**Background**

Contractors who spray fields, terraces and orchards lose days when the ground is too wet or too steep for a tractor. They need a battery-powered crop-spraying quadcopter with folding arms. It travels to the field on a small trailer, and two people set it up. Each flight is short, and the machine is refilled and given a fresh battery many times a day.

**Goals**

- Carry a payload of 80 kg.
- Hold 70 L of spray liquid.
- Hover for at least 4 minutes at full load.
- Give a thrust of at least 1.8 times the full take-off weight for a few seconds, for gusts and hard stops.
- Spray at least 25 L/min, with drops that can be set between 100 and 400 µm in flight.
- Follow a planned route by itself, and sense height and obstacles.
- Fold and unfold by hand, without tools and with the blades left on. Change the battery without tools.

**Constraints**

- Mass without payload, battery included: 75 kg at most.
- With the rotors turning, it stays within a 4 × 4 m landing area.
- Folded, it fits a trailer box 1.4 m long, 1.0 m wide and 1.05 m high.
- It works at 0 to 40 °C in dust, sun, fertiliser and pesticide, and is hosed down after use.
- Volume: 300 a year.
- It is a middle-priced working machine: cost matters, but a lost day in the season costs the owner more.
- The maker builds farm equipment in small series. It has no heat treatment of its own, so that work is bought in, and all assembly is by hand.

The designer's answer:

## What 148 kg asks of four rotors

I aim for 68 kg empty, so take-off mass is 148 kg and each rotor holds 148 × 9.81 / 4 = 363 N. With 1575 mm blades I estimate 1800 rpm and 22.2 N m for that. Thrust grows with speed squared, so 2580 rpm gives 363 × (2580/1800)² = 746 N. The structure is sized for 746 N.

The hovering shafts take 4 × 22.2 N m × 188 rad/s = 16.7 kW. At about 78 % efficiency that is 317 A from 67.5 V. Everything else adds 16 A.

## Choices that fix the layout

| Question | Taken | Alternative | Why it loses |
|---|---|---|---|
| Blades | 1575 mm | 1300 mm | Hover power goes as 1/diameter: 384 + 16 = 400 A, and 85 % of 30 Ah lasts 3.8 min |
| Folding | Leaning hinge pins, arms stacked | Upright pins, one arm outside the other | Another 176 mm pod on each side makes about 1.24 m of width |
| Arm lock | Over-centre hoop | Drop-in pin at the same place | 0.2 mm of play at 78 mm becomes 2.3 mm at the rotor |
| Drops | Spinning discs | Pressure nozzles | Drop size is tied to flow; the range needs nozzle changes on the ground |
| Frame joints | Beams bonded and screwed to cast corners | Welded ladder | Welding softens 6061-T6 where bending is high, and whole frames would go out for ageing |

The tank rests on two side beams and hangs down between them. Its middle lies about 30 mm behind the rotors' centre, and the battery drops in 300 mm ahead of that centre. With everything else taken as balanced, the centre of mass lies (14.6 × 300 − 80 × 30) / 148 = 13 mm ahead with a full tank, and 14.6 × 300 / 68 = 64 mm ahead with an empty one. The front rotors therefore work slightly harder at full load, and the difference grows as the tank empties.

## Arms that must pass each other

The pivots on one side are 710 mm apart and each arm reaches 890 mm, so folded arms overlap. All four pins lean 8.5° to the rear. The front arms then fold low and the rear arms high, with their axes about 250 mm apart.

The lean also tips the thrust. Left alone, it would give 0.99 m × sin 8.5° = 0.146 N m of yaw per newton, more than twice the rotor's own drag torque of 22.2 / 363 = 0.061. I therefore twist each motor 6.5° about its arm, which brings the yaw from thrust close to zero. A rearward lean of about 3° remains, so the aircraft hovers slightly nose down.

## From blade to frame at full thrust

- **Arm tube, carbon, 50 × 44 mm.** At the sleeve's mouth, 746 N × 0.797 m = 595 N m. Over 4910 mm³ that is 121 MPa.
- **Lock.** The hoop sits 78 mm from the pin: 746 × 890 / 78 = 8.5 kN. Metal lands and a 6 mm gate pin carry it; their stresses have yet to be worked out. A rubber liner presses the sleeve into its cradle and keeps the cam past centre.
- **Corner castings.** The fork's cheeks are tied by a 14 mm wall and blended with R10. I estimate 135 MPa at their roots. That is high for repeated load on a casting, so it needs a fatigue test, and thicker roots if the life calculated beforehand is too short.
- **Side beams, 70 × 40 × 2 mm.** 746 N × 0.754 m = 562 N m at the tank's feet, or about 78 MPa at the rivet-nut holes, before their notch effect; fatigue there must be calculated too.
- **Blades.** Each pulls an estimated 7.6 kN on a 14 mm steel pin held in two jaws.

## Motors without gears

| Per rotor | Needed | Available |
|---|---|---|
| Hover, 148 kg | 22.2 N m | 22 N m continuous |
| Full thrust | 46 N m, 12.4 kW | 46 N m, 12 kW for 10 s |
| Speed | 2580 rpm | 46 rpm/V × 67.5 V = 3100 rpm free |

Direct drive leaves no belt or gear in the dust, but both ratings are slightly exceeded. Held to 12 kW, thrust is about 729 N, still 2.0 times the weight. Two 6004 bearings carry the shaft, and a bladed cover draws air up through the stator.

## Liquid and current

The rotation-moulded tank stands on four load cells, held by spring staples. Two sealed pumps of 14 L/min each feed one disc under each rear rotor. Disc speed sets the drop size.

The supply is rated 360 A, against 333 A in full hover, and 900 A for 10 s, against 4 × 210 + 16 = 856 A if the drives reach about 88 % efficiency at full thrust. Each busbar is 22 × 5 mm, which gives 333 / 85 = 3.9 A/mm² beside a threaded hole.

Power and signal leads for the rear arms run inside the side beams. Each arm has one keyed plug in its root, and leads that cross the hinge get 70 mm of slack. The hoses follow the beams into the rear arms.

## Pieces and how they are made

| Pieces | Material | Process and what it asks |
|---|---|---|
| Side and cross beams | 6061-T6 | Sawn box section, jig-drilled; rivet nuts for M4 |
| Corner nodes, arm sleeves | A356 | Investment-cast, hardened by the foundry; seats and holes machined afterwards |
| Motor mounts, saddles, stator carriers | 6061-T6 | Slices of extrusion, so one section runs through |
| Hoops, gates, levers; blade hubs | 6061-T6; 7075-T6 | Milled from both sides, with inside corners of cutter radius |
| Links; hub caps | 304; 7075-T6 | Laser-cut, eyes reamed |
| Hinge and blade pins | 42CrMo4 | Turned, nickel-plated |
| Skids | 6061-T6 tube | Bent soft on one radius, then aged |
| Controller housings | A380 | Die-cast with fins and draft |
| Pods, clips, guides | PA6-GF30 | Injection-moulded |
| Nose and tail covers | ASA | Injection-moulded, for sun |
| Tank | HDPE | Rotation-moulded, 4 mm wall; fittings welded on |

Arm tubes, blades, motor kits, battery, pumps, disc motors, radar, dual-antenna satellite receiver, flight controller and radio are bought.

## Building and servicing it

1. Bond and screw the ladder frame; fit clips and battery guides.
2. Build each arm with motor and controller, pin it in, and fit its lock.
3. Fit the nose and tail electronics and covers, then the skids.
4. Lower in the finished tank and push in the staples.
5. Fit hubs and blades, then the battery.

For a battery change, two spring plungers are pulled and the pack lifts out. An arm comes off after its lock, hinge pin and plug are released. A rear arm's hose, nozzle lead and antenna lead must be freed as well.

## Check against the brief

| Target | Verdict |
|---|---|
| Payload 80 kg | To be tested: thrust suffices, but hover torque starts 1 % over the continuous rating, and more in front. At 140 kg it is about 21 N m. Before release the windings' heat over 4 minutes must be worked out, and a stronger kit chosen if it is too much |
| Tank 70 L | To be measured on a sample: about 72 L by calculation, but 1 % more shrinkage takes 3 %, or 2.2 L; the mould must allow for that. With shoulders 60 mm lower it would hold only about 60 L; over 0.21 m² that height adds 12.6 L. The shoulders pass the folded rear blades with about 12 mm to spare, and the lid's top, at 0.90 m, stays below the folded rotors |
| Hover 4 min | To be tested: 25.5 Ah / 333 A = 4.6 min |
| Thrust 1.8 × weight | To be tested: 2.0 by calculation at 67.5 V; the speed left when 856 A pulls that voltage down is still to be calculated |
| 25 L/min | To be tested: the pumps are rated 28 at 2 bar, but the hoses and the valves' 6 mm bores use up much of that pressure; the loss must be summed first |
| Drops 100 to 400 µm | Missed at full flow, where the disc motors' torque allows none finer than about 300. To be tested at lower flow; estimated range 55 to 500. For 100 at full flow the disc motors must, before release, give about 300 / 100 = 3 times the torque, as it rises with disc speed while the drops shrink; what their current and mass take from the hover time has to be worked out |
| Route, height, obstacles | To be tested, satellite reception too: the full tank hides the sky ahead of the antennas up to about 13° |
| Hand folding, battery change | Met as to tools: levers and plungers, blades stay on. The levers' hand force against the squeezed liners isn't shown and needs measuring |
| 75 kg empty | Met by mass budget: 68 kg, or 68.4 kg with the tank's taller walls; to be weighed. With the battery out, two people lift (68.4 − 14.6) / 2 = 27 kg each; grips for that aren't in the model yet |
| 4 × 4 m | Met: 3.56 × 3.33 m |
| Folded 1.4 × 1.0 × 1.05 m | Met: about 1.27 × 0.89 × 0.92 m |
| 0 to 40 °C, dust, chemicals, hosing | To be tested: the motors rely on bearing lips and varnished windings, which the parts list must still specify |
| 300 a year, middle price | Not costed; the many moulds must be spread over several seasons, and the unit cost is needed before they are ordered |

The model still has the disc motors without the extra torque.

A narrow place in the controller's supply copper may warm by an estimated 17 K at 100 A. It is to be measured before the first series, at full thrust too: 210 A, if it lasted, would make that 17 × (210/100)² = 75 K.

design.py (build123d, millimetres) builds the pieces and their assembly, and ends with product, the parts list, where each made piece names the folder of its shop programs. Its other words: bodies: what moves as one, the first standing still; joins: how the copies of a body hold; joints: a tree, each at 0 in the pose drawn; stops: copies that meet at the end of a range; springs: their two ends; cables: drawn only; order: each copy with the way it comes from, and how far; show: about six seconds of the product at work; bends: pressed aside as the other moves; carries: the load of its use; yearly: how many are made in a year; spec: the ratings, loads, sizes and flows of such a product; drives: what moves each axis; tools: tool points with their payload; balances: it walks, flies, swims or balances. Part 1 of 5:

FILE: design.py
"""Crop-spraying quadcopter with folding arms. The nose points to -y; the aircraft's left is +x."""

from collections import defaultdict, namedtuple
from functools import cache
from math import acos, atan2, cos, degrees, hypot, radians, sin, sqrt, tan

from build123d import *


# ---------------------------------------------------------------- sizes
FRONT, REAR, LEFT, RIGHT = -1, 1, 1, -1
SIDES, ENDS = (LEFT, RIGHT), (FRONT, REAR)
DRAFT, MILL_R = 1.5, 5.3
SHUT_OFF = 3  # lean of the edges along which a mould's halves shut
COVER_WALL = 2.6
THIN_R, THICK_R = 1.3, 1.8  # inside corners of mouldings, half their walls

# Ladder frame, rising toward the tail
FRAME_SLOPE = 10
FRAME = Location((0, -46, 563), (FRAME_SLOPE, 0, 0))
BEAM_W, BEAM_H, BEAM_R = 40, 70, 3
BEAM_WALL = 2
BEAM_X, CROSS_Y = 200, 395
SIDE_L, CROSS_L = 610, 330
PLUG_L, PLUG_PLAY, PLUG_SCREWS = 42, 0.25, (10, 32)  # structural epoxy fills the play: 4 MPa of shear at full thrust
RIVET_NUT_HOLE, RIVET_NUT_GRIP, RIVET_NUT_L = 6, 4, 10.5  # M4, small head
NODE_PAD = (72, 66, 13)  # for the leg's socket
DUCT_W, DUCT_H = 27, 48  # cable way through the nodes

# Arm hinges: four parallel pins that lean to the rear
PIVOT = (266, 355, 15)
HINGE_LEAN = 18.5
SPREAD = {FRONT: 33, REAR: 36.5}
FOLDED = 87
TWIST = 6.5  # of each rotor about its arm; with the hinges' lean, the thrust then leaves the drag torques their say in yaw; one angle for all four
ARM_OFFSET, ARM_L = 38, 890
TUBE_D, TUBE_WALL, TUBE_FROM, TUBE_PAST = 50, 3, 23, 48
SLEEVE_D, SLEEVE_L, SLEEVE_STEP, KNUCKLE_R, KNUCKLE_H = 60, 93, 3, 13, 58
SLEEVE_DOWEL, SLEEVE_DOWEL_X, MOUNT_DOWEL = 6, 38, 5  # they clock the tube in its sleeve, and the motor on the tube
DOWEL_SLOT = 6  # along the tube, for the motor's inner dowel
FORK_H, FORK_GAP, FORK_R, FORK_L = 74, 60.3, 18, 42
FORK_BACK, FORK_WALL, FORK_ROOT_R = 30, 14, 10  # the wall that ties the fork's cheeks beside the cable way, and the blends at their roots
PIN_D, BUSH_D, BUSH_L, PIN_WASHER = 12, 14, 15, (6.4, 18, 1.6)
PIN_ROOM = 0.6  # over the washer, so that it seats on the cast fork and keeps the pin from turning
BAND_X, BAND_L, BAND_D, BAND_BORE = 236, 50, 55, 50.1
CLIP_W, CLIP_BOLTS, CLIP_FOOT, CLIP_BITE = 22, 19, 4, 1.1
CLIP_CORNER_R, CLIP_FLOOR_R = 1.2, 1  # in its pockets

# Hoop lock, seen along the arm: x toward the side that the arm folds to
HOOP_X, HOOP_D, HOOP_W, HOOP_SCREWS, LUG_W, LOCK_PIN = 78, 100, 30, (161, 199), 14, 6
GATE_PIN, LINK_PIN, LEVER_PIN = (0, -47), (-16, 56), (61, 12)
LINK_T, LINK_W, LUG_PLAY = 5, 13, 0.2
CAM_R, CAM_THROW, PAST_CENTRE = 9, 2, 8
LINER_T, LINER_W, LINER_ARC, LINER_SQUEEZE = 4, 14, 70, 0.9
LEVER_TIP = (66, -66)  # radius and angle: it stands off the gate, with room for a finger under it
CATCH_ANGLE, CATCH_W, CATCH_T, CATCH_GRIP, CATCH_BARB = -12, 9, 1.6, 11.9, 0.7
GATE_SWING, LINK_SWING, LEVER_SWING, LEVER_FREE = 88, (-1, 116.5), 194, 150

# Motor, heights above the tube's axis
MOUNT_TOP, MOUNT_W, MOUNT_L, MOUNT_FLANGE, MOUNT_EAR, MOUNT_SLIT = 33, 88, 96, 9, 44, 2
MOUNT_SCREWS, MOUNT_SCREW_Z, SOCKET_HOLES = (-30, 30), -36, [(x, y) for x in (-6, 6) for y in (-6, 6)]
FOOT_CIRCLE, SPOKES = 84, 6
STATOR_D, STATOR_BORE, STATOR_Z, STACK, SLOTS, POLES = 140, 104, 50, 34, 36, 42
SHAFT_D, BEARING_D, BEARING_W = 20, 42, 12  # bearing 6004
BELL_D, BELL_BORE, BELL_Z, CEILING, BELL_TOP, BOSS_D, BOSS_TOP = 160, 155, 47, 93, 96.5, 58, 103
FAN_H, FAN_T, FAN_VANES, FAN_CIRCLE, FAN_VANE = 4, 2, 36, 140, (14, 2.4)
FOOT_D, INLET_H, SPRING_H = 96, 13, 3
PILOT_D, PILOT_H = 28, 3
HUB_T, ROOT_T, HUB_CAP_T, SHIM_T = 11, 11, 6, 1
HUB_SCREWS, PILLAR = (42, 20), (64, 38)
BLADE_PIN_D, BLADE_PIN_HEAD, BLADE_BUSH_D, BLADE_BUSH_L = 14, (17.5, 2.5), 16, 10
SHIM, BLADE_WASHER = (BLADE_PIN_D + 0.2, 36, SHIM_T), (8.4, 24, 2)
BLADE_PIVOT, BLADE_ROOT_R, PROP_D, BLADE_SWING, BLADE_FOLDED = 42, 22, 1575, 91.8, 91
# distance from the pivot, leading edge, trailing edge, pitch angle, thickness, height of the section
BLADE = [(36, 22, -22, 0, 11, 0), (72, 26, -32, 10, 10.5, 1), (108, 33, -51, 18, 10, 2), (144, 39, -66, 21, 10, 2), (190, 40, -64, 19, 9.5, 2), (260, 39, -57, 16, 8.5, 3),
         (340, 37, -49, 14, 7.5, 3), (420, 34, -42, 12, 6.5, 3), (500, 31, -36, 11, 5.5, 2), (580, 26, -31, 10, 4.5, 0), (660, 19, -27, 9, 3.5, -3),
         (PROP_D / 2 - BLADE_PIVOT, 6, -24, 8, 2.2, -8)]

# Motor pod: x from the motor's axis, top, half width, height of the crease, half width of the floor, floor
POD = [(-122, 56, 44, -2, 24, -43), (-86, 64, 62, 18, 30, -48), (-44, 58, 80, 27, 38, -51), (0, 56, 88, 21, 41, -52), (36, 57, 82, 4, 41, -50),
       (66, 62, 67, -16, 41, -44), (92, 58, 46, -24, 37, -35)]
POD_WALL, POD_COLLAR, POD_SCREW, POD_PORT, POD_HOSE_X = 2.4, -152, (-40, 28.5), 70, 56
POD_PANEL = (70, 72, 0.8)
POD_TIES = ((78, -10), (-100, -34))

# Speed controller, on the tube behind the pod
ESC_X, ESC_L, ESC_W, ESC_Z, ESC_H, ESC_LID, ESC_WALL = -226, 200, 72, 30, 30, 2, 2.8
ESC_ROOF, ESC_BOX_L, FIN_PITCH, ESC_CORNERS = 15, 76, 8, (176, 69)
BOARD_T, ESC_BOARD_T, BOARD_R, BOARD_HOLE = 1.6, 2, 3, 3.2
ESC_BOARD, ESC_BOARD_Z, ESC_POSTS = (188, 53), 3, [(x, y) for x in (-89, -10, 89) for y in (-21.5, 21.5)]
ESC_LEADS, ESC_PLUG, PHASE_X, PHASE_PITCH = (-7, 4.6), -15.5, 88.5, 9
HIGH_X, LOW_X, FET_PITCH, FET_H, GAP_PAD = (8, 19, 30), (46, 57, 68), 17, 2.3, 1.5  # three transistors to a switch
SADDLE_X, SADDLE_L, SADDLE_SCREWS, STRAP_W, LEAD_HOLE = -236, 56, (40, 65), 16, 24

# Leads, and the plugs that part them at each arm's root and motor
POWER_LEAD, SIGNAL_LEAD, FEED_LEAD = 7, 4, 4.5
PLUG_LENGTH, PLUG_WALL, PLUG_GRIP, ARM_PLUG_X, PHASE_PLUG_X, FUSE_HOLDER = 36, 1, 4, 50, -116, (16, 50)
POWER_LANE, SIGNAL_LANE, HOSE_LANE, NOZZLE_LANE, WHIP_LANE = 2, 10.5, (-8, -9), (13, -4), (5, -12)  # in the tube: up, or toward the pivot and up

# Nozzle, below the rear pods
STALK_D, STALK_WALL, STALK_Z = 25, 2, (-268, -62)
SOCKET_END, SOCKET_FLOOR, STALK_BOLTS = -104, 6, (-89, -237)
NOZZLE_D, NOZZLE_Z, NOZZLE_LUGS, VALVE_X, DISC_D, DISC_Z = 55, (-340, -248), 64, 45, 80, -428
SHROUD = (48, 70, 1.5)
FEED_D, FEED_WALL, FEED_DROP, FEED_R, FEED_TURN, FEED_END = 8, 1, 45, 18, 50, 24
FEED_GRIP = 20  # in the valve
WHIP_X, WHIP_L = 545, 165

# Skids: corners (y, z) of the tube's centre line, from the front socket to the rear one
LEG_D, LEG_WALL, LEG_BEND, LEG_LEAN, TRACK = 28, 2, 60, 5.5, 494
SKID = [(-423, 450), (-585, 161), (-528, 22), (-382, 22), (-264, 124), (260, 124), (378, 22), (572, 22), (335, 589)]
PAD_Y, PAD_L, PAD_W = 447, 52, 36
SOCKET_TILT, SOCKET_D, SOCKET_L, SOCKET_STOP, SOCKET_FLANGE, SOCKET_SCREWS = 21, 36, 66, 14, (52, 62, 6), (34, 48)
BAR_Z, BAR_FRONT, BAR_FRONT_R, BAR_REAR, BAR_WALL = 272, 30, 6, 20, 1.5
TEE_WALL, TEE_L, TEE_REACH = 3.4, {FRONT: 66, REAR: 60}, {FRONT: 76, REAR: 50}
TEE_BAND, TEE_BOLT, TEE_SEAT, TEE_RIB = 66, 50, 19, 2.2
LAMP, LAMP_Z, LAMP_SADDLE_L, LAMP_SCREWS, LAMP_BACK = (64, 108, 26), 97, 36, 44, 18
LAMP_LEAD_Z, LAMP_LEAD_HOLE = (380, 122), 8  # where the lead enters and leaves the leg
RADAR_D, RADAR_Y, RADAR_Z, RADAR_SCREWS, RADAR_WALL, RADAR_WINDOW = 100, -441, (66, 186), 50, 3.5, (64, 50)

# Nose cover: y, height of the crown, x of the inner crease, x and height of the outer crease, height at x = 280
NOSE = [(-626, 472, 70, 106, 468, 436), (-596, 520, 76, 124, 510, 456), (-562, 562, 85, 146, 545, 478), (-524, 594, 98, 166, 575, 503),
        (-474, 618, 112, 178, 602, 530), (-400, 630, 118, 182, 620, 550), (-320, 640, 118, 183, 634, 563), (-240, 648, 118, 183, 646, 576)]
NOSE_Y, NOSE_FACE, NOSE_CORNER = -616, 165, (261, -499)
SEAM = [(NOSE_FACE, 448), (194, 478), (270, 503)]  # x, z
GRILLE_W, GRILLE_H, GRILLE_Z, GRILLE_PITCH, GRILLE_HOLE, NOSE_SCREWS = 215, 51, 446, 6.4, 4.2, (129, 457)
BAY_W, BAY_Y, BAY_LIP, BAY_TOP = 300, -398, 96, 129.1  # on the frame
SHELF_T, SHELF_Z, SOCKET_Z, TAIL_SHELF_Z = 3, 406, 548, (590, 722)
NOSE_WELLS, TAIL_WELLS, TAIL_TOP_WELLS = ((87, -594), (148, -506)), ((110, 404),), ((70, 328),)
COVER_WELL = (BEAM_X, -243)  # on the frame
CAMERA, CAMERA_Y, CAMERA_Z = (42, 40, 42), -566, 374
TAIL_Y, TAIL_SEAM, ANTENNA, ANTENNA_H = 458, 628, (163, 394, 760), 64

# Battery and tank
BATTERY, BATTERY_Y, BATTERY_Z = (280, 122, 335), -326, 275
RAIL_W, RAIL_OUT, RAIL_TOP = 35.4, 8, 560
GUIDE_W, GUIDE_Z, GUIDE_WALL, GUIDE_SCREW_Z = 44, (420, 580), 4, 28
GUIDE_FLARE, GUIDE_MOUTH, GUIDE_PLAY = 8, 28, 0.4
PLUNGER_Z, PLUNGER_D, PLUNGER_L, PLUNGER_PIN, PLUNGER_STROKE = 445, 12, 22, 6, 6
TANK_WALL = 4  # leaves 72 litres in this outer form
TANK_R, TANK_SEATS = 14, {FRONT: 630, REAR: 677}
CELL, CELL_SCREWS, CELL_HEAD, CELL_H, TANK_FOOT_H, TANK_FOOT_FLOOR = (38, 46, 28), 60, 16, 40, 21, 4
TANK_FOOT_D, TANK_FOOT_PLAY = 30, 2  # the tank grows with heat
STAPLE_D, STAPLE_SPAN, STAPLE_Z = 2.5, 13.4, 14.8  # under a load cell's head
CELL_Y = {end: (z - TANK_FOOT_FLOOR - CELL_HEAD / 2 - FRAME.position.Z - (BEAM_H / 2 + CELL_H) * cos(radians(FRAME_SLOPE))) / sin(radians(FRAME_SLOPE)) for end, z in TANK_SEATS.items()}
NECK, NECK_R, NECK_MOUTH, LID_SIZE, LID_R = (106, 184), 24, (78, 156), (130, 202), 34
FILLER = Location((-163, 50, 858), (0, -15, 0))
LID_PIN, LATCH_PIN, LID_LUGS, LATCH_W, LID_SWING, LATCH_SWING = (72, 11), (-71, 15), (30, 38), 30.6, 206, 196
SUMP_FACE, OUTLET_ALONG = ((-146, 328), (-64, 250)), 0.58
TEE_CROSS, TEE_END, TEE_HALF, PUMP_D, PUMP_L, PUMP_SCREWS = 64, 100, 52, 66, 96, 56
METER_Z, METER_SCREWS = 440, 96
GUARD_T, GUARD_SPOTS = 2, [(-16, 0), (16, 0)]

# Avionics
HUB_BOARD, HUB_Y, HUB_HOLES, HUB_LIFT = (210, 64), -555, [(x, y) for x in (-100, -44, 44, 100) for y in (-27, 27)], 6
HUB_WALL, HUB_HEADROOM, HUB_EARS = 2.2, 6.5, [(-116, -17), (116, -17)]
BUSBAR, BUSBAR_X, BUSBAR_STUD, BUSBAR_LUGS, LUG_T = (104, 22, 5), 10, 12, (32, 47, 62, 77, 92), 1.6
SOCKET_H, LEDGE_H, LEDGE_HALF, PLUG_BLADE, STUD_Y = 22, 12, 34, (24, 3, 15), -31
BUSBAR_COVER, BUSBAR_COVER_Y, BUSBAR_COVER_WALL, BUSBAR_COVER_EARS = (240, 44, 30), -38.4, 2.4, [(-128, -25), (128, -25)]
MODULES = {"Flight controller": (0, -494, 90, 46, 28), "RTK receiver": (-104, -480, 52, 36, 18), "Radio": (104, -480, 52, 36, 18)}  # x, y, length, width, height
SHELF_HALF, SHELF_REACH, SHELF_R, CABLE_HOLE, CABLE_HOLE_X, WEB_SCREWS = {FRONT: 160, REAR: 135}, {FRONT: (-603, -402), REAR: (424, 314)}, 3, 30, 106, (140, 40)
SOCKET_Y, SOCKET_BOLTS, SHELF_WAY, SHELF_HOLE = -428, 140, (135, -545), 20
PLUG_ROOM = {"JWPF 2": (8.1, 9.5), "JWPF 3": (10.1, 9.5), "JWPF 4": (12.1, 9.5), "JWPF 6": (13.9, 10.9), "JWPF 8": (13.6, 12.9), "XT60": (16.6, 9.3)}  # sealed JST headers, and power plugs
HUB_PLUGS = {"rear right": (-88, 23, "JWPF 4"), "front right": (-74, 23, "JWPF 4"), "RTK receiver": (-58, 23, "JWPF 6"), "motor bus": (-31, 23, "JWPF 8"), "Flight controller": (-14, 23, "JWPF 8"),
             "supply": (5, 23, "XT60"), "payload": (27, 23, "XT60"), "Radio": (59, 23, "JWPF 8"), "front left": (75, 23, "JWPF 4"), "rear left": (89, 23, "JWPF 4"),
             "right lamp": (-88, -23, "JWPF 2"), "radar": (-74, -23, "JWPF 6"), "status": (-57, -23, "JWPF 6"), "payload bus": (58, -23, "JWPF 3"), "camera": (74, -23, "JWPF 6"), "left lamp": (88, -23, "JWPF 2")}

ADD, CUT, KEEP = Mode.ADD, Mode.SUBTRACT, Mode.INTERSECT
TOP = (Align.CENTER, Align.CENTER, Align.MAX)
PITCH = {3: 0.5, 4: 0.7, 5: 0.8, 6: 1, 8: 1.25, 12: 1.5, 36: 1.5}
CLEAR = {3: 3.4, 4: 4.5, 5: 5.5, 6: 6.6, 8: 8.4}
FLIP, ACROSS = Rot(180, 0, 0), Plane.XZ
SHELF_LEVELS = {FRONT: (SHELF_Z, SOCKET_Z), REAR: TAIL_SHELF_Z}


# ---------------------------------------------------------------- features
def polar(r, angle, centre=(0, 0)):
    return centre[0] + r * cos(radians(angle)), centre[1] + r * sin(radians(angle))


def grid(width, length):
    return [(i * width / 2, j * length / 2) for i in (-1, 1) for j in (-1, 1)]


def facing(point, way):
    """A place at the point, with its z along the way."""
    return Plane(origin=point, z_dir=way).location


def along(place, way=(0, 0, 1)):
    """A direction of the place, seen from outside."""
    return (place * Pos(way)).position - place.position


def sketch(outline, plane=Plane.XY):
    """A face from corners (u, v) or (u, v, radius)."""
    area = sum(a[0] * b[1] - b[0] * a[1] for a, b in zip(outline, [*outline[1:], outline[0]]))
    with BuildSketch() as face:
        Polygon(*[p[:2] for p in outline[::1 if area > 0 else -1]], align=None)
        for u, v, *radius in outline:
            if radius and radius[0]:
                fillet(face.vertices().sort_by_distance((u, v, 0))[0], radius[0])
    return plane * face.sketch


def oblong(width, length, radius=0, centre=(0, 0)):
    return [(centre[0] + i * width / 2, centre[1] + j * length / 2, radius) for i, j in ((-1, -1), (1, -1), (1, 1), (-1, 1))]


def symmetric(half):
    return [*half, *[(-p[0], *p[1:]) for p in half[::-1] if p[0]]]


def prism(outline, start, end, plane=Plane.XY, taper=0, mode=ADD):
    """Extrudes corners or a sketch from start to end; a taper narrows it toward the end."""
    face = sketch(outline) if isinstance(outline, list) else outline
    face = plane.offset(start) * face
    if taper and end < start:
        return add(mirror(extrude(face, start - end, taper=taper, mode=Mode.PRIVATE), plane.offset(start), mode=Mode.PRIVATE), mode=mode)
    return extrude(face, abs(end - start), dir=plane.z_dir * (1 if end > start else -1), taper=taper, mode=mode)


def block(x, y, z, mode=ADD):
    with Locations((min(x), min(y), min(z))):
        Box(abs(x[1] - x[0]), abs(y[1] - y[0]), abs(z[1] - z[0]), align=(Align.MIN,) * 3, mode=mode)


def turned(profile, at=Location(), mode=ADD):
    """Revolves corners (radius, z) about the z of a place."""
    return add(at * Solid.revolve(sketch(profile, Plane.XZ).face(), 360, Axis.Z), mode=mode)


def rod(d, start, end, at=Location(), taper=0, mode=ADD):
    return turned([(0, start), (d / 2, start), (d / 2 - abs(end - start) * tan(radians(taper)), end), (0, end)], at, mode)


def pattern(feature, places, mode=ADD):
    """Repeats a feature that was built aside."""
    add([place * solid for place in places for solid in feature.solids()], mode=mode)


def round_about(count, phase=0):
    return [Rot(0, 0, (k + phase) * 360 / count) for k in range(count)]


def inside_corners(builder):
    """The corners of a sketch that a cutter leaves round."""
    face = builder.face()
    around = lambda v: sum(face.is_inside((*polar(0.05, a + 2, (v.X, v.Y)), 0)) for a in range(0, 360, 8))
    return [v for v in builder.vertices() if around(v) > 24]


def rim_of(faces):
    """The edges round a patch of faces."""
    edges = [edge for face in faces for edge in face.edges()]
    return [edge for edge in edges if edges.count(edge) == 1]


Bore = namedtuple("Bore", "at d depth kind through", defaults=("drill", True))  # runs along -z of its place; kind: drill, tap, ream


def bores(holes):
    """Cuts holes; a blind thread has three more pitches of tap drill under it."""
    tools = []
    for hole in holes:
        tools.append(hole.at * Solid.make_cylinder(hole.d / 2, hole.depth + 2, Plane((0, 0, -hole.depth))))
        if hole.kind == "tap" and not hole.through:
            tools.append(hole.at * Solid.make_cylinder((hole.d - PITCH[hole.d]) / 2, 3 * PITCH[hole.d] + 1, Plane((0, 0, -hole.depth - 3 * PITCH[hole.d]))))
    add(tools, mode=CUT)


def leaning(p, q, lean, inward):
    """The plane through p and q that leans toward the point inward as it rises (or, with a negative lean, as it falls)."""
    p, run = Vector(p), (Vector(q) - Vector(p)).normalized()
    out = run.cross(Vector(0, 0, 1)).normalized()
    out *= -1 if out.dot(Vector(inward) - p) > 0 else 1
    up = run.cross(out) * (1 if run.cross(out).Z > 0 else -1)
    return Plane(origin=p, z_dir=out * cos(radians(lean)) + up * sin(radians(lean)))


def faceted(side_view, bevels, inset=0, radius=0):
    """A convex body: its side view (y, z), bevelled alike on both sides by planes (p, q, lean), with its edges rounded."""
    middle = Vector(0, *(sum(p[k] for p in side_view) / len(side_view) for k in (0, 1)))
    planes = [leaning((s * p[0], *p[1:]), (s * q[0], *q[1:]), lean, middle) for p, q, lean in bevels for s in SIDES]
    for a, b in zip(side_view, [*side_view[1:], side_view[0]]):
        out = Vector(0, b[1] - a[1], a[0] - b[0])
        planes.append(Plane(origin=(0, *a), z_dir=out if out.dot(Vector(0, *a) - middle) > 0 else -out))
    with BuildPart() as body:
        with Locations(middle):
            Box(1500, 1500, 1500)
        for plane in planes:
            split(bisect_by=plane.offset(-max(radius, inset)), keep=Keep.BOTTOM)
        if radius > inset:
            offset(amount=radius - inset, kind=Kind.ARC)
    return body.part


def well(at, depth, inset=0, bore=10):
    """A screw's well, from its seat at the place up along z; with an inset, the plastic round it."""
    with BuildPart() as pit:
        rod(bore + 2 * inset, -inset, depth, at, taper=-DRAFT)
    return pit.part


# ---------------------------------------------------------------- outer forms; an inset gives the room inside
def nose_section(y, crown, inner, outer, shoulder, edge, drop):
    step, z = 3.5, lambda height: height - drop
    left = [(280, 380), (280, z(edge)), (outer, z(shoulder)), (inner + 7, z(crown - step - (crown - shoulder) * 0.3)), (inner, z(crown - (crown - shoulder) * 0.2))]
    with BuildSketch(Plane.XZ.offset(-y)) as section:
        with BuildLine():
            Polyline(*[(-u, v) for u, v in left[::-1]], *left)
            ThreePointArc(left[-1], (0, z(crown)), (-left[-1][0], left[-1][1]))
        make_face()
    return section.sketch


def nose_plan(lean):
    """The faces that cover and tray share at the seam."""
    return [((NOSE_FACE, NOSE_Y, SEAM[0][1]), (*NOSE_CORNER, SEAM[-1][1]), lean)]


@cache
def nose_form(inset=0):
    slope = lambda k: (NOSE[min(k + 1, len(NOSE) - 1)][1] - NOSE[max(k - 1, 0)][1]) / (NOSE[min(k + 1, len(NOSE) - 1)][0] - NOSE[max(k - 1, 0)][0])
    flank = ((*NOSE_CORNER, SEAM[-1][1]), (226, -255, 566), 7)
    with BuildPart() as form:
        loft([nose_section(*row, inset * hypot(1.1, slope(k))) for k, row in enumerate(NOSE)])
        add(faceted([(NOSE_Y - 1.7, 400), (NOSE_Y + 8.8, 700), (-200, 700), (-200, 400)], [*nose_plan(4), flank], inset), mode=KEEP)
    return form.part


@cache
def tray_form(inset=0):
    side_view = [(NOSE_Y - 3.9, 560), (NOSE_Y + 1.4, 408), (-558, 351), (-500, 351), (-400, 380), (-400, 560)]
    bevels = [*nose_plan(-4), ((*NOSE_CORNER, 500), (NOSE_CORNER[0] - 8, -440, 500), -4), ((162, -612, 409), (256, -497, 440), -45)]
    return faceted(side_view, bevels, inset, 5)


def tail_plan(lean):
    return [((160, TAIL_Y, TAIL_SEAM), (224, 424, TAIL_SEAM), lean), ((224, 424, TAIL_SEAM), (244, 280, TAIL_SEAM), lean)]


@cache
def tail_form(inset=0):
    side_view = [(282, 580), (290, 746), (384, 750), (436, 718), (TAIL_Y - 4, 688), (TAIL_Y + 3.2, 580)]
    with BuildPart() as form:
        add(faceted(side_view, [*tail_plan(4), ((239, 280, 702), (219, 424, 696), 66)], inset, 6))
        for side in SIDES:  # the antennas' towers
            rod(54 - 2 * inset, 670, ANTENNA[2] - inset, Pos(side * ANTENNA[0], ANTENNA[1]), taper=4.5)
            fillet(form.edges(Select.NEW), THIN_R + inset)
        if inset == COVER_WALL:
            fillet(rim_of(form.faces().group_by(Axis.Z)[-1]), THIN_R)
    return form.part


@cache
def tail_tray_form(inset=0):
    side_view = [(252, 680), (268, 530), (402, 530), (TAIL_Y - 3.2, 582), (TAIL_Y + 3.6, 680)]
    return faceted(side_view, [*tail_plan(-4), ((222, 424, 616), (236, 300, 616), -44)], inset, 6)


TANK_SPLIT = ((-247, 660), (272, 706))  # the widest line


@cache
def tank_form(inset=0):
    level = lambda x, y: (x, y, TANK_SPLIT[0][1] + (y - TANK_SPLIT[0][0]) * (TANK_SPLIT[1][1] - TANK_SPLIT[0][1]) / (TANK_SPLIT[1][0] - TANK_SPLIT[0][0]))
    plan = [level(180, TANK_SPLIT[0][0]), level(240, -208), level(240, 226), level(184, TANK_SPLIT[1][0])]
    shoulder = faceted([(-232, TANK_SEATS[FRONT]), TANK_SPLIT[0], (-222, 781), (-110, 816), (110, 848), (225, 831), TANK_SPLIT[1], (266, 676), (10, TANK_SEATS[FRONT])],
                       [*[(p, q, lean) for p, q in zip(plan, plan[1:]) for lean in (6, -9)], ((238, -208, 736), (236, 226, 798), 52)], inset, TANK_R)
    waist = faceted([(-214, 690), (-204, 560), (-152, 482), (136, 478), (192, 506), (232, 580), (250, 715)], [((173, -100, 620), (173, 100, 620), -2)], inset, TANK_R)
    sump = faceted([(-150, 530), *SUMP_FACE, (75, 284), (146, 530)], [((163, -100, 480), (163, 100, 480), -9)], inset, TANK_R)
    with BuildPart() as neck:
        prism(oblong(NECK[0] + 8 - 2 * inset, NECK[1] + 8 - 2 * inset, NECK_R + 4 - inset, (FILLER.position.X, FILLER.position.Y)), 772, 900, taper=2.5)
        split(bisect_by=Plane(FILLER).offset(-inset), keep=Keep.BOTTOM)
        fillet(neck.faces().sort_by(Axis(FILLER.position, along(FILLER)))[-1].edges(), 7 - inset)
    with BuildPart() as notch:  # room for the rear load cells and clips
        prism([(-12, 600), (30, TANK_SEATS[REAR], 8), (134, TANK_SEATS[REAR], 8), (160, 600)], -300, 300, Plane.YZ)
        if inset:
            offset(amount=inset)
    with BuildPart() as panel:  # sunk field in the sump's side; its lower edge runs out
        lean = Plane(origin=(163, 0, 480), x_dir=(0, 1, 0), z_dir=(cos(radians(9)), 0, -sin(radians(9))))
        floor, mouth = [(-112, -22), (-112, -112), (-60, -135), (22, -120), (66, -22)], [(-128, -11), (-128, -150), (-62, -192), (44, -168), (88, -11)]
        loft([sketch(floor, lean.offset(-4 - inset)), sketch(mouth, lean.offset(1 - inset))], ruled=True)
        prism(mouth, 1 - inset, 3, lean)
    with BuildPart() as form:
        add(shoulder)
        add(notch.part, mode=CUT)
        fillet(new_edges(shoulder, notch.part, combined=form.part), 8 - inset)
        for body in (waist, neck.part, sump):
            before = form.part
            add(body)
            fillet(new_edges(before, body, combined=form.part), 3 + inset)
        add([panel.part, mirror(panel.part, Plane.YZ, mode=Mode.PRIVATE)], mode=CUT)
    return form.part


def pod_section(x, top, half, crease, floor_half, floor, inset, slope, skew, radius):
    back, half, top, floor = -1 if inset else 0, half - inset * hypot(1, slope), top - inset, floor + inset
    shoulder, crease, corner = (half - 2, top - 18), (half, crease + inset * 0.3), (floor_half - inset * 0.6, floor + 2)
    belly = ((crease[0] + corner[0]) / 2 + 1.5, (crease[1] + corner[1]) / 2 - 1.5)
    with BuildSketch(Plane(origin=(x, 0, 0), x_dir=(sin(radians(skew)), cos(radians(skew)), 0), z_dir=(cos(radians(skew)), -sin(radians(skew)), 0))) as section:
        with BuildLine():
            Polyline(corner, (back, floor), (back, top), (half - 14, top - 3))
            Bezier((half - 14, top - 3), (half - 3.5, top - 3.5), shoulder)
            Line(shoulder, crease)
            ThreePointArc(crease, belly, corner)
        make_face()
        if radius:
            fillet([section.vertices().sort_by_distance((*p, 0))[0] for p in (crease, corner)], 2 * radius)
    return section.sketch


@cache
def pod_form(inset=0, radius=0):
    """The half on +y; a radius rounds its creases and ends."""
    last = len(POD) - 1
    slope = lambda k: (POD[min(k + 1, last)][2] - POD[max(k - 1, 0)][2]) / (POD[min(k + 1, last)][0] - POD[max(k - 1, 0)][0])
    way = lambda k: (k == 0) - (k == last)

    def section(k, turn=0):
        """An end's section draws in as it turns through the radius."""
        x, top, half, *lower = POD[k]
        run, draw = polar(radius, 90 - turn)
        return pod_section(x + way(k) * (inset + radius - run), top, half + way(k) * slope(k) * radius, *lower, inset + radius - draw, slope(k), way(k), radius)

    with BuildPart() as collar:
        ring = lambda half, low: [(-inset / 4, 27.7 - inset), (14, 27.3 - inset), (half - inset, 12), (half - inset, -14), (20 - inset / 2, low + 1 + inset), (-inset / 4, low + inset)]
        loft([sketch(ring(31, -36), Plane(origin=(POD_COLLAR + inset, 0, 0), x_dir=(0.04, 1, 0), z_dir=(1, -0.04, 0))), sketch(ring(38, -41), Plane.YZ.offset(POD[0][0] + 14))], ruled=True)
        if radius:
            fillet(collar.edges().filter_by(lambda edge: edge.center().Y > 0 and edge.center().X < POD[0][0]), radius)
    with BuildPart() as form:
        loft([section(k) for k in range(len(POD))])
        for k in (0, last) if radius else ():
            loft([section(k, turn) for turn in (0, 45, 90)])
        add(collar.part)
    return form.part


def blade_section(x, lead, trail, pitch, thick, rise, hand):
    """A cambered section; the root is flat."""
    flat, slope = pitch == 0, tan(radians(pitch))
    point = lambda f, up: (hand * (lead + (trail - lead) * f), rise + slope * (lead + (trail - lead) * f) + up * thick)
    upper = (0.5, 0.5, 0.5, 0.5) if flat else (0.6, 1.05, 0.65, 0.15)
    lower = (-0.5, -0.5, -0.5, -0.5) if flat else (-0.45, -0.25, 0, -0.1)
    with BuildSketch(Plane.YZ.offset(x)) as section:
        with BuildLine():
            for heights in (upper, lower):
                Bezier(point(0, 0), *[point(f, h) for f, h in zip((0, 0.3, 0.65, 1), heights)], point(1, 0))
        make_face()
    return section.sketch


@cache
def make_blade(hand):
    """Carbon blade along +x from its pivot; hand 1 turns anticlockwise."""
    with BuildPart() as blade:
        loft([blade_section(*row, hand) for row in BLADE])
        prism([(-BLADE_ROOT_R, -BLADE_ROOT_R, BLADE_ROOT_R - 0.5), (BLADE[0][0], -BLADE_ROOT_R), (BLADE[0][0], BLADE_ROOT_R), (-BLADE_ROOT_R, BLADE_ROOT_R, BLADE_ROOT_R - 0.5)], -ROOT_T / 2, ROOT_T / 2)
        Cylinder(BLADE_BUSH_D / 2 + 0.02, ROOT_T, mode=CUT)
    return blade.part


# ---------------------------------------------------------------- where the limbs lie
Arm = namedtuple("Arm", "name side end hand hinge tube motor lock")  # hand 1: the pivot lies on the tube's +y, and the rotor turns anticlockwise


def hinge_place(side, end):
    """On the frame: z is the pin, x runs out along the open arm."""
    return Pos(side * PIVOT[0], end * PIVOT[1], end * PIVOT[2]) * Rot(-HINGE_LEAN, 0, 0) * Rot(0, 0, end * SPREAD[end] if side == LEFT else 180 - end * SPREAD[end])


def arm_at(side, end):
    hand, hinge = -side * end, FRAME * hinge_place(side, end)
    axis = hinge * Pos(0, -hand * ARM_OFFSET, 0)
    tube = axis * Rot(side * TWIST, 0, 0)
    lock = axis * Plane(origin=(HOOP_X, 0, 0), x_dir=(0, hand, 0), z_dir=(hand, 0, 0)).location
    return Arm(f"{'front' if end == FRONT else 'rear'} {'left' if side == LEFT else 'right'}", side, end, hand, hinge, tube, tube * Pos(ARM_L, 0, 0), lock)


ARMS = [arm_at(side, end) for end in ENDS for side in SIDES]
REAR_ARMS = ARMS[2:]


def skid_place(side):
    """The skid lies in this place's y-z plane."""
    return Pos(side * TRACK / 2, 0, 0) * Rot(0, -side * LEG_LEAN, 0)


def leg_way(side, end):
    """Up along the top of a leg."""
    (y0, z0), (y1, z1) = (SKID[1], SKID[0]) if end == FRONT else (SKID[-2], SKID[-1])
    return along(skid_place(side), (0, y1 - y0, z1 - z0)).normalized()


def on_leg(side, end, z):
    """On the leg at that height: z runs up the leg, x toward the other leg."""
    top, way = (skid_place(side) * Pos(0, *SKID[0 if end == FRONT else -1])).position, leg_way(side, end)
    inward = Vector(-side, 0, 0)
    return Plane(origin=top + way * ((z - top.Z) / way.Z), x_dir=inward - way * inward.dot(way), z_dir=way).location


def pad_tilt(end):
    """How far the face that takes a leg's socket leans back."""
    way = leg_way(LEFT, end)
    return degrees(atan2(way.Y, way.Z) + end * acos(cos(radians(SOCKET_TILT)) / hypot(way.Y, way.Z)))


def socket_place(side, end):
    """On a node's pad: z points down, and the leg leans toward +x."""
    down = Vector(0, -sin(radians(pad_tilt(end))), -cos(radians(pad_tilt(end))))
    leg = -leg_way(side, end)
    return Plane(origin=(skid_place(side) * Pos(0, *SKID[0 if end == FRONT else -1])).position, x_dir=leg - down * leg.dot(down), z_dir=down).location


def corner(side, end):
    return FRAME * Pos(side * BEAM_X, end * CROSS_Y, 0)


def folded_band(end):
    """Where the band of a folded left arm lies, on the frame."""
    return (hinge_place(LEFT, end) * Rot(0, 0, -end * (SPREAD[end] + FOLDED)) * Pos(BAND_X, end * ARM_OFFSET, 0)).position


CLIP_REACH = folded_band(REAR).X - BEAM_X - BEAM_W / 2
CLIP_RISE = folded_band(REAR).Z / cos(radians(HINGE_LEAN))


def clip_place(side, end):
    """On the frame, at the middle of the beam's outer face: x points out, y toward the jaws."""
    band, way = folded_band(end), Vector(0, sin(radians(HINGE_LEAN)), cos(radians(HINGE_LEAN))) * end
    return Plane(origin=Vector(side * (BEAM_X + BEAM_W / 2), band.Y, band.Z) - way * CLIP_RISE, x_dir=(side, 0, 0), z_dir=Vector(side, 0, 0).cross(way)).location


# ---------------------------------------------------------------- frame
def plug_screws(side, end):
    """Heads of the screws that hold the side beam and the cross beam on one node, on the frame."""
    spots = [(side * BEAM_X, end * (SIDE_L / 2 - s)) for s in PLUG_SCREWS] + [(side * (CROSS_L / 2 - s), end * CROSS_Y) for s in PLUG_SCREWS]
    return [facing((x, y, up * BEAM_H / 2), (0, 0, up)) for x, y in spots for up in (1, -1)]


def guide_screws(side):
    y = lambda z: (BATTERY_Y - FRAME.position.Y + z * sin(radians(FRAME_SLOPE))) / cos(radians(FRAME_SLOPE))
    return [facing((side * (BEAM_X - BEAM_W / 2), y(z), z), (-side, 0, 0)) for z in (GUIDE_SCREW_Z, -GUIDE_SCREW_Z)]


def clip_bolts(side, end):
    return [clip_place(side, end) * facing((0, 0, z), (1, 0, 0)) for z in (-CLIP_BOLTS, CLIP_BOLTS)]


def cell_place(side, end):
    return Pos(side * BEAM_X, CELL_Y[end], BEAM_H / 2)


def beam_nuts(side):
    """Rivet nuts for the load cells, the arm clips and the nose cover, on the frame."""
    cells = [cell_place(side, end) * Pos(0, y * CELL_SCREWS / 2) for end in ENDS for y in (-1, 1)]
    return cells + [p for end in ENDS for p in clip_bolts(side, end)] + [Pos(side * COVER_WELL[0], COVER_WELL[1], BEAM_H / 2)]


def side_beam_holes(side):
    home = Pos(-side * BEAM_X, 0, 0)
    plugs = [p for end in ENDS for p in plug_screws(side, end)[:4]]
    return ([Bore(home * p, CLEAR[6], BEAM_WALL + 1) for p in plugs] + [Bore(home * p, CLEAR[5], BEAM_WALL + 1) for p in guide_screws(side)]
            + [Bore(home * p, RIVET_NUT_HOLE, BEAM_WALL + 1) for p in beam_nuts(side)])


@cache
def make_side_beam(side):
    with BuildPart() as beam:
        prism(oblong(BEAM_W, BEAM_H, BEAM_R), -SIDE_L / 2, SIDE_L / 2, Plane.XZ)
        prism(oblong(BEAM_W - 2 * BEAM_WALL, BEAM_H - 2 * BEAM_WALL, BEAM_R - BEAM_WALL), -SIDE_L / 2, SIDE_L / 2, Plane.XZ, mode=CUT)
        bores(side_beam_holes(side))
    return beam.part


def web_screws():
    """On a cross beam's outer face, which looks to +y."""
    return [facing((x, BEAM_W / 2, z), (0, 1, 0)) for x, z in grid(*WEB_SCREWS)]


def cable_holes(face):
    return [facing((side * CABLE_HOLE_X, face * BEAM_W / 2, 0), (0, face, 0)) for side in SIDES]


def cross_beam_holes():
    return ([Bore(Pos(0, -CROSS_Y, 0) * p, CLEAR[6], BEAM_WALL + 1) for side in SIDES for p in plug_screws(side, REAR)[4:]] + [Bore(p, RIVET_NUT_HOLE, BEAM_WALL + 1) for p in web_screws()]
            + [Bore(p, CABLE_HOLE, BEAM_WALL + 1.5, through=False) for face in (1, -1) for p in cable_holes(face)])


@cache
def make_cross_beam():
    with BuildPart() as beam:
        prism(oblong(BEAM_W, BEAM_H, BEAM_R), -CROSS_L / 2, CROSS_L / 2, Plane.YZ)
        prism(oblong(BEAM_W - 2 * BEAM_WALL, BEAM_H - 2 * BEAM_WALL, BEAM_R - BEAM_WALL), -CROSS_L / 2, CROSS_L / 2, Plane.YZ, mode=CUT)
        bores(cross_beam_holes())
    return beam.part


def node_hinge(end):
    return Pos(-BEAM_X, -end * CROSS_Y, 0) * hinge_place(LEFT, end)


def hoop_screws(radius):
    return [facing((*polar(radius, a), 0), (*polar(1, a), 0)) for a in HOOP_SCREWS]


def fork_trough(end, height):
    """The U of the fork along the arm, outside or inside by its height."""
    hand = -end
    with BuildPart() as trough:
        with BuildSketch(Plane.YZ.offset(-110)):
            with Locations((-hand * ARM_OFFSET, 0)):
                Circle(height / 2)
            with Locations((hand * (120 - ARM_OFFSET) / 2, 0)):
                Rectangle(120 + ARM_OFFSET, height)
        extrude(amount=110 + SLEEVE_L + (height == FORK_GAP))
    return node_hinge(end) * trough.part


def node_room(end):
    """Inside the fork and the cradle, and on into the duct."""
    wall = -end * (FORK_BACK - FORK_WALL)
    with BuildPart() as mouth:
        add(fork_trough(end, FORK_GAP))
        prism([(-46, wall), (120, wall), (120, end * 120), (-46, end * 120)], -FORK_H, FORK_H, Plane(node_hinge(end) * Rot(0, 0, -end * SPREAD[end])), mode=KEEP)
        fillet(mouth.edges().filter_by(Axis.X), FORK_ROOT_R)
    with BuildPart() as room:
        add(fork_trough(end, FORK_GAP))
        split(bisect_by=Plane.YZ.offset(BEAM_W / 2))
        extrude(mouth.faces().sort_by(Axis.X)[0], (BEAM_W + DUCT_W) / 2, dir=(-1, 0, 0))
    return room.part


def behind_cradle(end):
    with BuildPart() as behind:
        block((-200, SLEEVE_L), (end * ARM_OFFSET, end * 300), (-FORK_H / 2, FORK_H / 2))
    return node_hinge(end) * behind.part


def node_pad(end):
    """Under the node, square to the frame's width: z points up."""
    return corner(LEFT, end).inverse() * Pos(socket_place(LEFT, end).position) * Rot(-pad_tilt(end), 0, 0)


@cache
def node_casting(end):
    """The left node as cast, round the crossing of the beams."""
    hand, half, lean = -end, BEAM_W / 2, node_hinge(end) * Rot(0, 0, -end * SPREAD[end])
    plug = oblong(BEAM_W - 2 * (BEAM_WALL + PLUG_PLAY), BEAM_H - 2 * (BEAM_WALL + PLUG_PLAY), 2)
    side_run, cross_run = CROSS_Y - SIDE_L / 2, BEAM_X - CROSS_L / 2
    along_side, along_cross = Plane(origin=(0, 0, 0), x_dir=(1, 0, 0), z_dir=(0, hand, 0)), Plane(origin=(0, 0, 0), x_dir=(0, 1, 0), z_dir=(-1, 0, 0))
    seen = lambda x, y: tuple((lean.inverse() * node_hinge(end) * Pos(x, hand * y)).position)[:2]
    with BuildPart() as fork:
        add(fork_trough(end, FORK_H))
        plan = [(-46, hand * FORK_BACK), (6, hand * 22, FORK_R), (*seen(FORK_L, -26), 10), seen(FORK_L + 12, -ARM_OFFSET), seen(SLEEVE_L + 2, -ARM_OFFSET), seen(SLEEVE_L + 2, -90), (-46, -hand * 90)]
        prism(plan, -FORK_H, FORK_H, Plane(lean), mode=KEEP)
    with BuildPart() as web:  # from the beam's end and the pad to the cradle
        block((0, 120), (-hand * half, hand * 60), (-BEAM_H / 2, BEAM_H / 2))
        prism(oblong(120, NODE_PAD[1], 0, (60, 0)), 0, NODE_PAD[2], Plane(node_pad(end)))
        add(behind_cradle(end), mode=KEEP)
    with BuildPart() as under:  # between the pad and the cross beam's seat
        block((-cross_run, 0), (-half, half), (-BEAM_H, BEAM_R - BEAM_H / 2))
        prism(oblong(*NODE_PAD[:2]), 0, BEAM_H, Plane(node_pad(end)), mode=KEEP)
    with BuildPart() as node:
        prism(oblong(BEAM_W, BEAM_H, BEAM_R), -half, side_run, along_side)
        prism(oblong(BEAM_W, BEAM_H, BEAM_R), 0, cross_run, along_cross)
        for plane, run in ((along_side, side_run), (along_cross, cross_run)):
            prism(plug, run, run + PLUG_L - 2, plane)
            prism(plug, run + PLUG_L - 2, run + PLUG_L, plane, taper=20)
        add(fork.part)
        extrude(fork.faces().sort_by(Axis.X)[0], BEAM_W, dir=(-1, 0, 0))
        prism(oblong(*NODE_PAD[:2]), 0, NODE_PAD[2], Plane(node_pad(end)))
        add(web.part)
        add(under.part)
        prism(sketch(oblong(BEAM_W + 0.6, BEAM_H + 0.6)) - sketch(plug), cross_run, cross_run + PLUG_L, along_cross, mode=CUT)
        block((-cross_run - 3, -cross_run - PLUG_L), (-6, 8), (-BEAM_H / 2, -BEAM_H), CUT)  # way to a plug's screw
        add(node_room(end), mode=CUT)
        toe = lean * Pos(*plan[0], hand * (FORK_H + FORK_GAP) / 4)  # where a cheek runs out on the beam's face
        fillet(node.edges().sort_by_distance(toe.position)[0], FORK_ROOT_R)
        prism(oblong(DUCT_W, DUCT_H, 4), -half - 1, side_run + PLUG_L + 1, along_side, mode=CUT)
        prism(oblong(DUCT_W, DUCT_H, 4), 0, cross_run + PLUG_L + 1, along_cross, mode=CUT)
    return node.part


def node_holes(side, end):
    """The holes of a node, in its own place."""
    home, arm = corner(side, end).inverse(), next(a for a in ARMS if (a.side, a.end) == (side, end))
    lug = BEAM_H / 2 - BEAM_WALL - PLUG_PLAY - DUCT_H / 2
    holes = [Bore(home * FRAME * p * Pos(0, 0, -BEAM_WALL - PLUG_PLAY), 6, lug + 1, "tap") for p in plug_screws(side, end)]
    holes += [Bore(home * FRAME * p * Pos(0, 0, -BEAM_WALL - PLUG_PLAY), 5, 9, "tap", False) for p in guide_screws(side) if end == FRONT]
    for seat in (home * socket_place(side, end) * Pos(x, y) for x, y in grid(*SOCKET_SCREWS)):
        thin = end * side * seat.position.X < 0 and end * seat.position.Y < -20  # only the pad lies over it, so the thread runs through
        holes.append(Bore(seat, 5, NODE_PAD[2] + 1 if thin else 10, "tap", thin))
    holes += [Bore(home * arm.lock * p, 5, 8, "tap") for p in hoop_screws(FORK_H / 2)]
    return holes + [Bore(home * arm.hinge * Pos(0, 0, FORK_H / 2), PIN_D, FORK_H + 1, "ream")]


@cache
def make_node(side, end):
    with BuildPart() as node:
        add(node_casting(end) if side == LEFT else mirror(node_casting(end), Plane.YZ, mode=Mode.PRIVATE))
        bores(node_holes(side, end))
    return node.part


def clip_outline():
    """Jaws and stem of an arm clip."""
    centre, seat = (CLIP_REACH, CLIP_RISE), BAND_D / 2 + 0.2
    with BuildSketch() as outline:
        with Locations(centre):
            Circle(seat + 12)
        Polygon((1, -24), (12, -24), (CLIP_REACH - 22, CLIP_RISE - 30), (CLIP_REACH - 38, CLIP_RISE + 2), (1, 26), align=None)
        fillet(inside_corners(outline), 4)
        with Locations(centre):
            Circle(seat, mode=CUT)
        mouth = [(0, BAND_D / 2 - CLIP_BITE), (10, BAND_D / 2 - CLIP_BITE), (22, BAND_D / 2 + 2), (22, 60), (60, 60)]
        Polygon(*[(centre[0] + u, centre[1] + v) for u, v in [(u, -v) for u, v in mouth] + mouth[::-1]], align=None, mode=CUT)
    return outline.sketch

@cache
def make_arm_clip():
    """Takes the band of a folded arm. An I-section: a web between two ribbed pockets."""
    with BuildPart() as foot:  # it thins toward its ends
        prism(symmetric([(28, -CLIP_BOLTS - 7), (29, 0), (28, CLIP_BOLTS + 7)]), 0, CLIP_FOOT + 1, Plane.YZ)
        prism([(0, -30), *[(CLIP_FOOT + (CLIP_BOLTS - abs(z)) / 100, z) for z in (-30, 0, 30)], (0, 30)], -40, 40, ACROSS, mode=KEEP)
    with BuildPart() as clip:
        with BuildSketch(mode=Mode.PRIVATE) as pockets:
            add(offset(clip_outline(), -3.6, mode=Mode.PRIVATE))
            for angle in (100, 135, 260):
                with Locations(polar(BAND_D / 2 + 6, angle, (CLIP_REACH, CLIP_RISE))):
                    Rectangle(14, 2.4, rotation=angle, mode=CUT)
            for share in (0.3, 0.55):
                with Locations((share * CLIP_REACH, share * CLIP_RISE)):
                    Rectangle(2.4, 60, rotation=degrees(atan2(CLIP_RISE, CLIP_REACH)), mode=CUT)
            with Locations([(CLIP_REACH + 14.5, CLIP_RISE + way * 32) for way in (1, -1)]):  # on into the jaws' tips
                SlotOverall(9, 2.8)
            offset(offset(pockets.sketch, -CLIP_CORNER_R, mode=Mode.PRIVATE), CLIP_CORNER_R, mode=Mode.REPLACE)
        for way in (1, -1):
            prism(clip_outline(), 0, way * CLIP_W / 2, taper=1)
            prism(pockets.sketch, way * 1.8, way * CLIP_W, taper=-1, mode=CUT)
        fillet(rim_of(clip.faces().filter_by(Axis.Z).filter_by_position(Axis.Z, -2, 2)), CLIP_FLOOR_R)
        add(foot.part)
        fillet(clip.edges(Select.NEW).filter_by(lambda edge: edge.length > CLIP_W), THICK_R)
        bores([Bore(facing((CLIP_FOOT, 0, z), (1, 0, 0)), CLEAR[4], CLIP_FOOT) for z in (-CLIP_BOLTS, CLIP_BOLTS)])
    return clip.part


# ---------------------------------------------------------------- hoop lock
DRAW = degrees(atan2(LINK_PIN[1] - LEVER_PIN[1], LINK_PIN[0] - LEVER_PIN[0]))  # the way that the link pulls
CAM_CENTRE = polar(CAM_THROW, DRAW - PAST_CENTRE, LEVER_PIN)
CAM_RELIEF = polar(3.2, DRAW + 56, LEVER_PIN)
LUG_R, GATE_SLOT, GATE_BORE, LINER_SEAT = 8.5, 9.8, SLEEVE_D + 0.1, SLEEVE_D / 2 + LINER_T - LINER_SQUEEZE
HOOP_SEAT = HOOP_D / 2 - 0.8  # flats for the screws' heads


def disc(centre, radius, mode=ADD):
    with Locations(centre):
        Circle(radius, mode=mode)


def lock_eyes(*pins):
    return [Bore(Pos(*pin, LUG_W / 2), LOCK_PIN + 0.1, LUG_W, "ream") for pin in pins]


def gate_eye():
    return [Bore(Pos(*GATE_PIN, HOOP_W / 2), LOCK_PIN - 0.03, HOOP_W, "ream")]


CATCH = Plane(origin=(*polar(HOOP_D / 2, CATCH_ANGLE), 0), x_dir=(0, 0, 1), z_dir=(*polar(1, CATCH_ANGLE), 0)).location  # on the gate, under the handle
CATCH_THREAD = Bore(CATCH, 3, 7.5, "tap", False)
CATCH_HOLE = Bore(Pos(0, 0, CATCH_T), CLEAR[3], CATCH_T + 1)


def hoop_holes():
    return [Bore(seat, CLEAR[5], HOOP_SEAT - FORK_H / 2 + 1) for seat in hoop_screws(HOOP_SEAT)]


@cache
def make_hoop(drilled=True):
    """The fixed half, screwed to the node's cradle, with a lug for the gate and one for the links."""
    with BuildSketch() as ring:
        Circle(HOOP_D / 2)
        Circle(FORK_H / 2, mode=CUT)
        Polygon((0, -60), (60, -60), (60, 60), (0, 60), align=None, mode=CUT)
        for angle in HOOP_SCREWS:
            with Locations(polar(HOOP_SEAT + 5, angle)):
                Rectangle(10, 30, rotation=angle, mode=CUT)
    with BuildSketch() as lugs:
        add(ring.sketch)
        SlotCenterPoint([0.92 * v for v in LINK_PIN], LINK_PIN, 2 * LUG_R - 1)
        fillet(inside_corners(lugs), MILL_R)
        disc(GATE_PIN, LUG_R)
        add(sketch([polar(HOOP_D / 2, -117), polar(LUG_R, -117, GATE_PIN), GATE_PIN, polar(LUG_R, 57, GATE_PIN), (0, -FORK_H / 2), polar(FORK_H / 2 + 4, -117)]))
    with BuildPart() as hoop:
        extrude(ring.sketch, HOOP_W / 2, both=True)
        prism([(-LUG_R - 1.5, -60), (-LUG_R - 1.5, -30), (10, -30), (10, -60)], -HOOP_W, HOOP_W, mode=CUT)
        extrude(lugs.sketch, LUG_W / 2, both=True)
        bores(lock_eyes(GATE_PIN, LINK_PIN) + hoop_holes() * drilled)
    return hoop.part


@cache
def make_gate(drilled=True):
    """The swinging half: it presses the sleeve into the cradle, and its lands above and below the liner bear the arm's lift and weight.
    Its horn takes the lever's cam, its heel stops it when open."""
    with BuildSketch() as ring:
        Circle(HOOP_D / 2)
        Circle(GATE_BORE / 2, mode=CUT)
        Polygon((1.5, -60), (-60, -60), (-60, 60), (1.5, 60), align=None, mode=CUT)
        disc(GATE_PIN, LUG_R)
        Polygon(polar(LUG_R, -112, GATE_PIN), polar(14, -62, GATE_PIN), polar(15, -48, GATE_PIN), polar(47, -62), GATE_PIN, align=None)
        fillet(inside_corners(ring), MILL_R)
        with BuildLine(mode=Mode.PRIVATE) as recess:
            CenterArc((0, 0), LINER_SEAT - MILL_R, -LINER_ARC / 2 - 1, LINER_ARC + 2)
        SlotArc(recess.edge(), 2 * MILL_R, mode=CUT)
    with BuildSketch() as horn:
        Polygon(polar(44, 12), CAM_CENTRE, polar(CAM_R + 2.5, DRAW - 42, CAM_CENTRE), polar(60, 28), polar(HOOP_D / 2 - 0.3, 58), polar(44, 40), align=None)
        disc(CAM_CENTRE, CAM_R, CUT)
    with BuildPart() as gate:
        extrude(ring.sketch, HOOP_W / 2, both=True)
        extrude(horn.sketch, LUG_W / 2, both=True)
        rod(2 * CAM_R + 1, -HOOP_W, HOOP_W, Pos(*CAM_RELIEF), mode=CUT)
        prism(oblong(40, 80, 0, (GATE_SLOT - 20, 0)), -LUG_W / 2 - LUG_PLAY, LUG_W / 2 + LUG_PLAY, Plane(Pos(*GATE_PIN) * Rot(0, 0, 45)), mode=CUT)
        bores(gate_eye() + [CATCH_THREAD] * drilled)
    return gate.part


@cache
def make_gate_liner():
    """Squeezed on the sleeve, it is the lock's spring and keeps the cam past centre.."""
    outer, inner, ease = LINER_SEAT, LINER_SEAT - LINER_T, 0.6
    with BuildPart() as liner:
        section = sketch([(inner, -LINER_W / 2), (outer, ease - LINER_W / 2), (outer, LINER_W / 2 - ease), (inner, LINER_W / 2)], Plane.XZ)
        revolve(Rot(0, 0, -LINER_ARC / 2) * section, Axis.Z, LINER_ARC)
    return liner.part


def link_holes():
    return [Bore(Pos(*pin, LINK_T), LOCK_PIN - 0.03, LINK_T + 1, "ream") for pin in (LINK_PIN, LEVER_PIN)]


@cache
def make_link():
    """One of two curved plates that reach over the gate. Its tail stops it when thrown back."""
    with BuildPart() as link:
        with BuildSketch():
            with BuildLine(mode=Mode.PRIVATE) as middle:
                ThreePointArc(LINK_PIN, polar(HOOP_D / 2 + LINK_W / 2 + 1, 58), LEVER_PIN)
            SlotArc(middle.edge(), LINK_W)
            with BuildLine(mode=Mode.PRIVATE) as tail:
                Line(LINK_PIN, polar(10, 112, LINK_PIN))
            SlotArc(tail.edge(), 7)
        extrude(amount=LINK_T)
        bores(link_holes())
    return link.part


@cache
def make_lever():
    """An eccentric cam with a handle that lies on the gate, just past centre."""
    heel = polar(HOOP_D / 2 + 3.5, -52)
    with BuildPart() as lever:
        with BuildSketch() as outline:
            disc(CAM_CENTRE, CAM_R)
            with BuildLine(mode=Mode.PRIVATE) as handle:
                ThreePointArc(polar(60, 6), polar(56, -22), heel)
            SlotArc(handle.edge(), 7)
            SlotCenterPoint([(a + b) / 2 for a, b in zip(heel, polar(*LEVER_TIP))], heel, 7)
            fillet(inside_corners(outline), MILL_R)
        extrude(amount=LUG_W / 2, both=True)
        bores(lock_eyes(LEVER_PIN))
    return lever.part


@cache
def make_lever_catch(drilled=True):
    """Two fingers that snap over the shut lever's handle.."""
    inner, top = LUG_W / 2 + 0.2, CATCH_GRIP + 3.6
    outer, barb = inner + CATCH_T, LUG_W / 2 - CATCH_BARB
    outline = symmetric([(outer, 0, 1.5), (outer, top), (inner + 0.6, top), (barb, CATCH_GRIP + 1.1), (barb, CATCH_GRIP + 0.5), (inner, CATCH_GRIP - 0.15), (inner, CATCH_T, 0.6)])
    with BuildPart() as catch:
        for way in (1, -1):
            prism(outline, 0, way * CATCH_W / 2, ACROSS, taper=0.5)
        if drilled:
            bores([CATCH_HOLE])
    return catch.part


# ---------------------------------------------------------------- landing gear
def on_skid(k, z):
    """On the skid's straight from corner k, at that height: z runs along the tube."""
    (y0, z0), (y1, z1) = SKID[k:k + 2]
    return Plane(origin=(0, y0 + (y1 - y0) * (z - z0) / (z1 - z0), z), x_dir=(1, 0, 0), z_dir=(0, y1 - y0, z1 - z0)).location


def skid_corners():
    """The centre line, ending on the sockets' shoulders."""
    short = lambda a, b: tuple(Vector(a) + (Vector(b) - Vector(a)).normalized() * SOCKET_STOP)[:2]
    return [short(SKID[0], SKID[1]), *SKID[1:-1], short(SKID[-1], SKID[-2])]


def pad_place(end):
    return Pos(0, end * PAD_Y, SKID[2][1])


def lead_holes():
    return [Bore(on_skid(k, z) * facing((0, LEG_D / 2, 0), (0, 1, 0)), LAMP_LEAD_HOLE, LEG_WALL + 2) for k, z in enumerate(LAMP_LEAD_Z)]


def skid_holes():
    tee = on_skid(0, (skid_place(LEFT).inverse() * on_leg(LEFT, FRONT, BAR_Z)).position.Z)
    return lead_holes() + [Bore(tee * facing((0, LEG_D / 2, 0), (0, 1, 0)), CLEAR[5], LEG_D + 1)] + [Bore(pad_place(end) * facing((LEG_D / 2, 0, 0), (1, 0, 0)), CLEAR[4], LEG_D + 1) for end in ENDS]


@cache
def make_skid():
    with BuildPart() as skid:
        with BuildLine(Plane.YZ) as path:
            FilletPolyline(*skid_corners(), radius=LEG_BEND)
        with BuildSketch(Plane(on_skid(0, skid_corners()[0][1]))):
            Circle(LEG_D / 2)
            Circle(LEG_D / 2 - LEG_WALL, mode=CUT)
        sweep(path=path.wire())
        bores(skid_holes())
    return skid.part


SOCKET_AXIS, SOCKET_SLIT, SOCKET_SLIT_FROM = Rot(0, SOCKET_TILT, 0), oblong(22, 2.5, 0, (-22, 0)), 24
SOCKET_CLAMP = SOCKET_AXIS * facing((-SOCKET_D / 2 - 5.5, 7, SOCKET_L - 9), (0, 1, 0))


@cache
def socket_casting():
    """A leg's socket as cast: a slit sleeve, aslant on its flange."""
    with BuildPart() as socket:
        rod(SOCKET_D, -10, SOCKET_L, SOCKET_AXIS)
        prism([(-10, -7), (-10, 7), (-SOCKET_D / 2 - 11, 7, 2), (-SOCKET_D / 2 - 11, -7, 2)], -10, SOCKET_L, Plane(SOCKET_AXIS))
        split(bisect_by=Plane.XY)
        extrude(sketch(oblong(*SOCKET_FLANGE[:2], 7, (-3, 0))), SOCKET_FLANGE[2] / cos(radians(SOCKET_TILT)), dir=along(SOCKET_AXIS))
        rod(LEG_D + 0.1, SOCKET_STOP, SOCKET_L + 1, SOCKET_AXIS, mode=CUT)
        rod(LEG_D - 2 * LEG_WALL, -20, SOCKET_STOP, SOCKET_AXIS, mode=CUT)
        prism(SOCKET_SLIT, SOCKET_SLIT_FROM, SOCKET_L + 1, Plane(SOCKET_AXIS), mode=CUT)
    return socket.part


def socket_holes():
    return ([Bore(Pos(x, y, SOCKET_FLANGE[2]), CLEAR[5], SOCKET_FLANGE[2] + 1) for x, y in grid(*SOCKET_SCREWS)]
            + [Bore(SOCKET_CLAMP, CLEAR[5], 6.2), Bore(SOCKET_CLAMP * FLIP * Pos(0, 0, 14), 5, 6.2, "tap")])


@cache
def make_leg_socket():
    with BuildPart() as socket:
        add(socket_casting())
        bores(socket_holes())
    return socket.part


PAD_HOLE = Bore(facing((PAD_W / 2, 0, 0), (1, 0, 0)), CLEAR[4], PAD_W + 1)
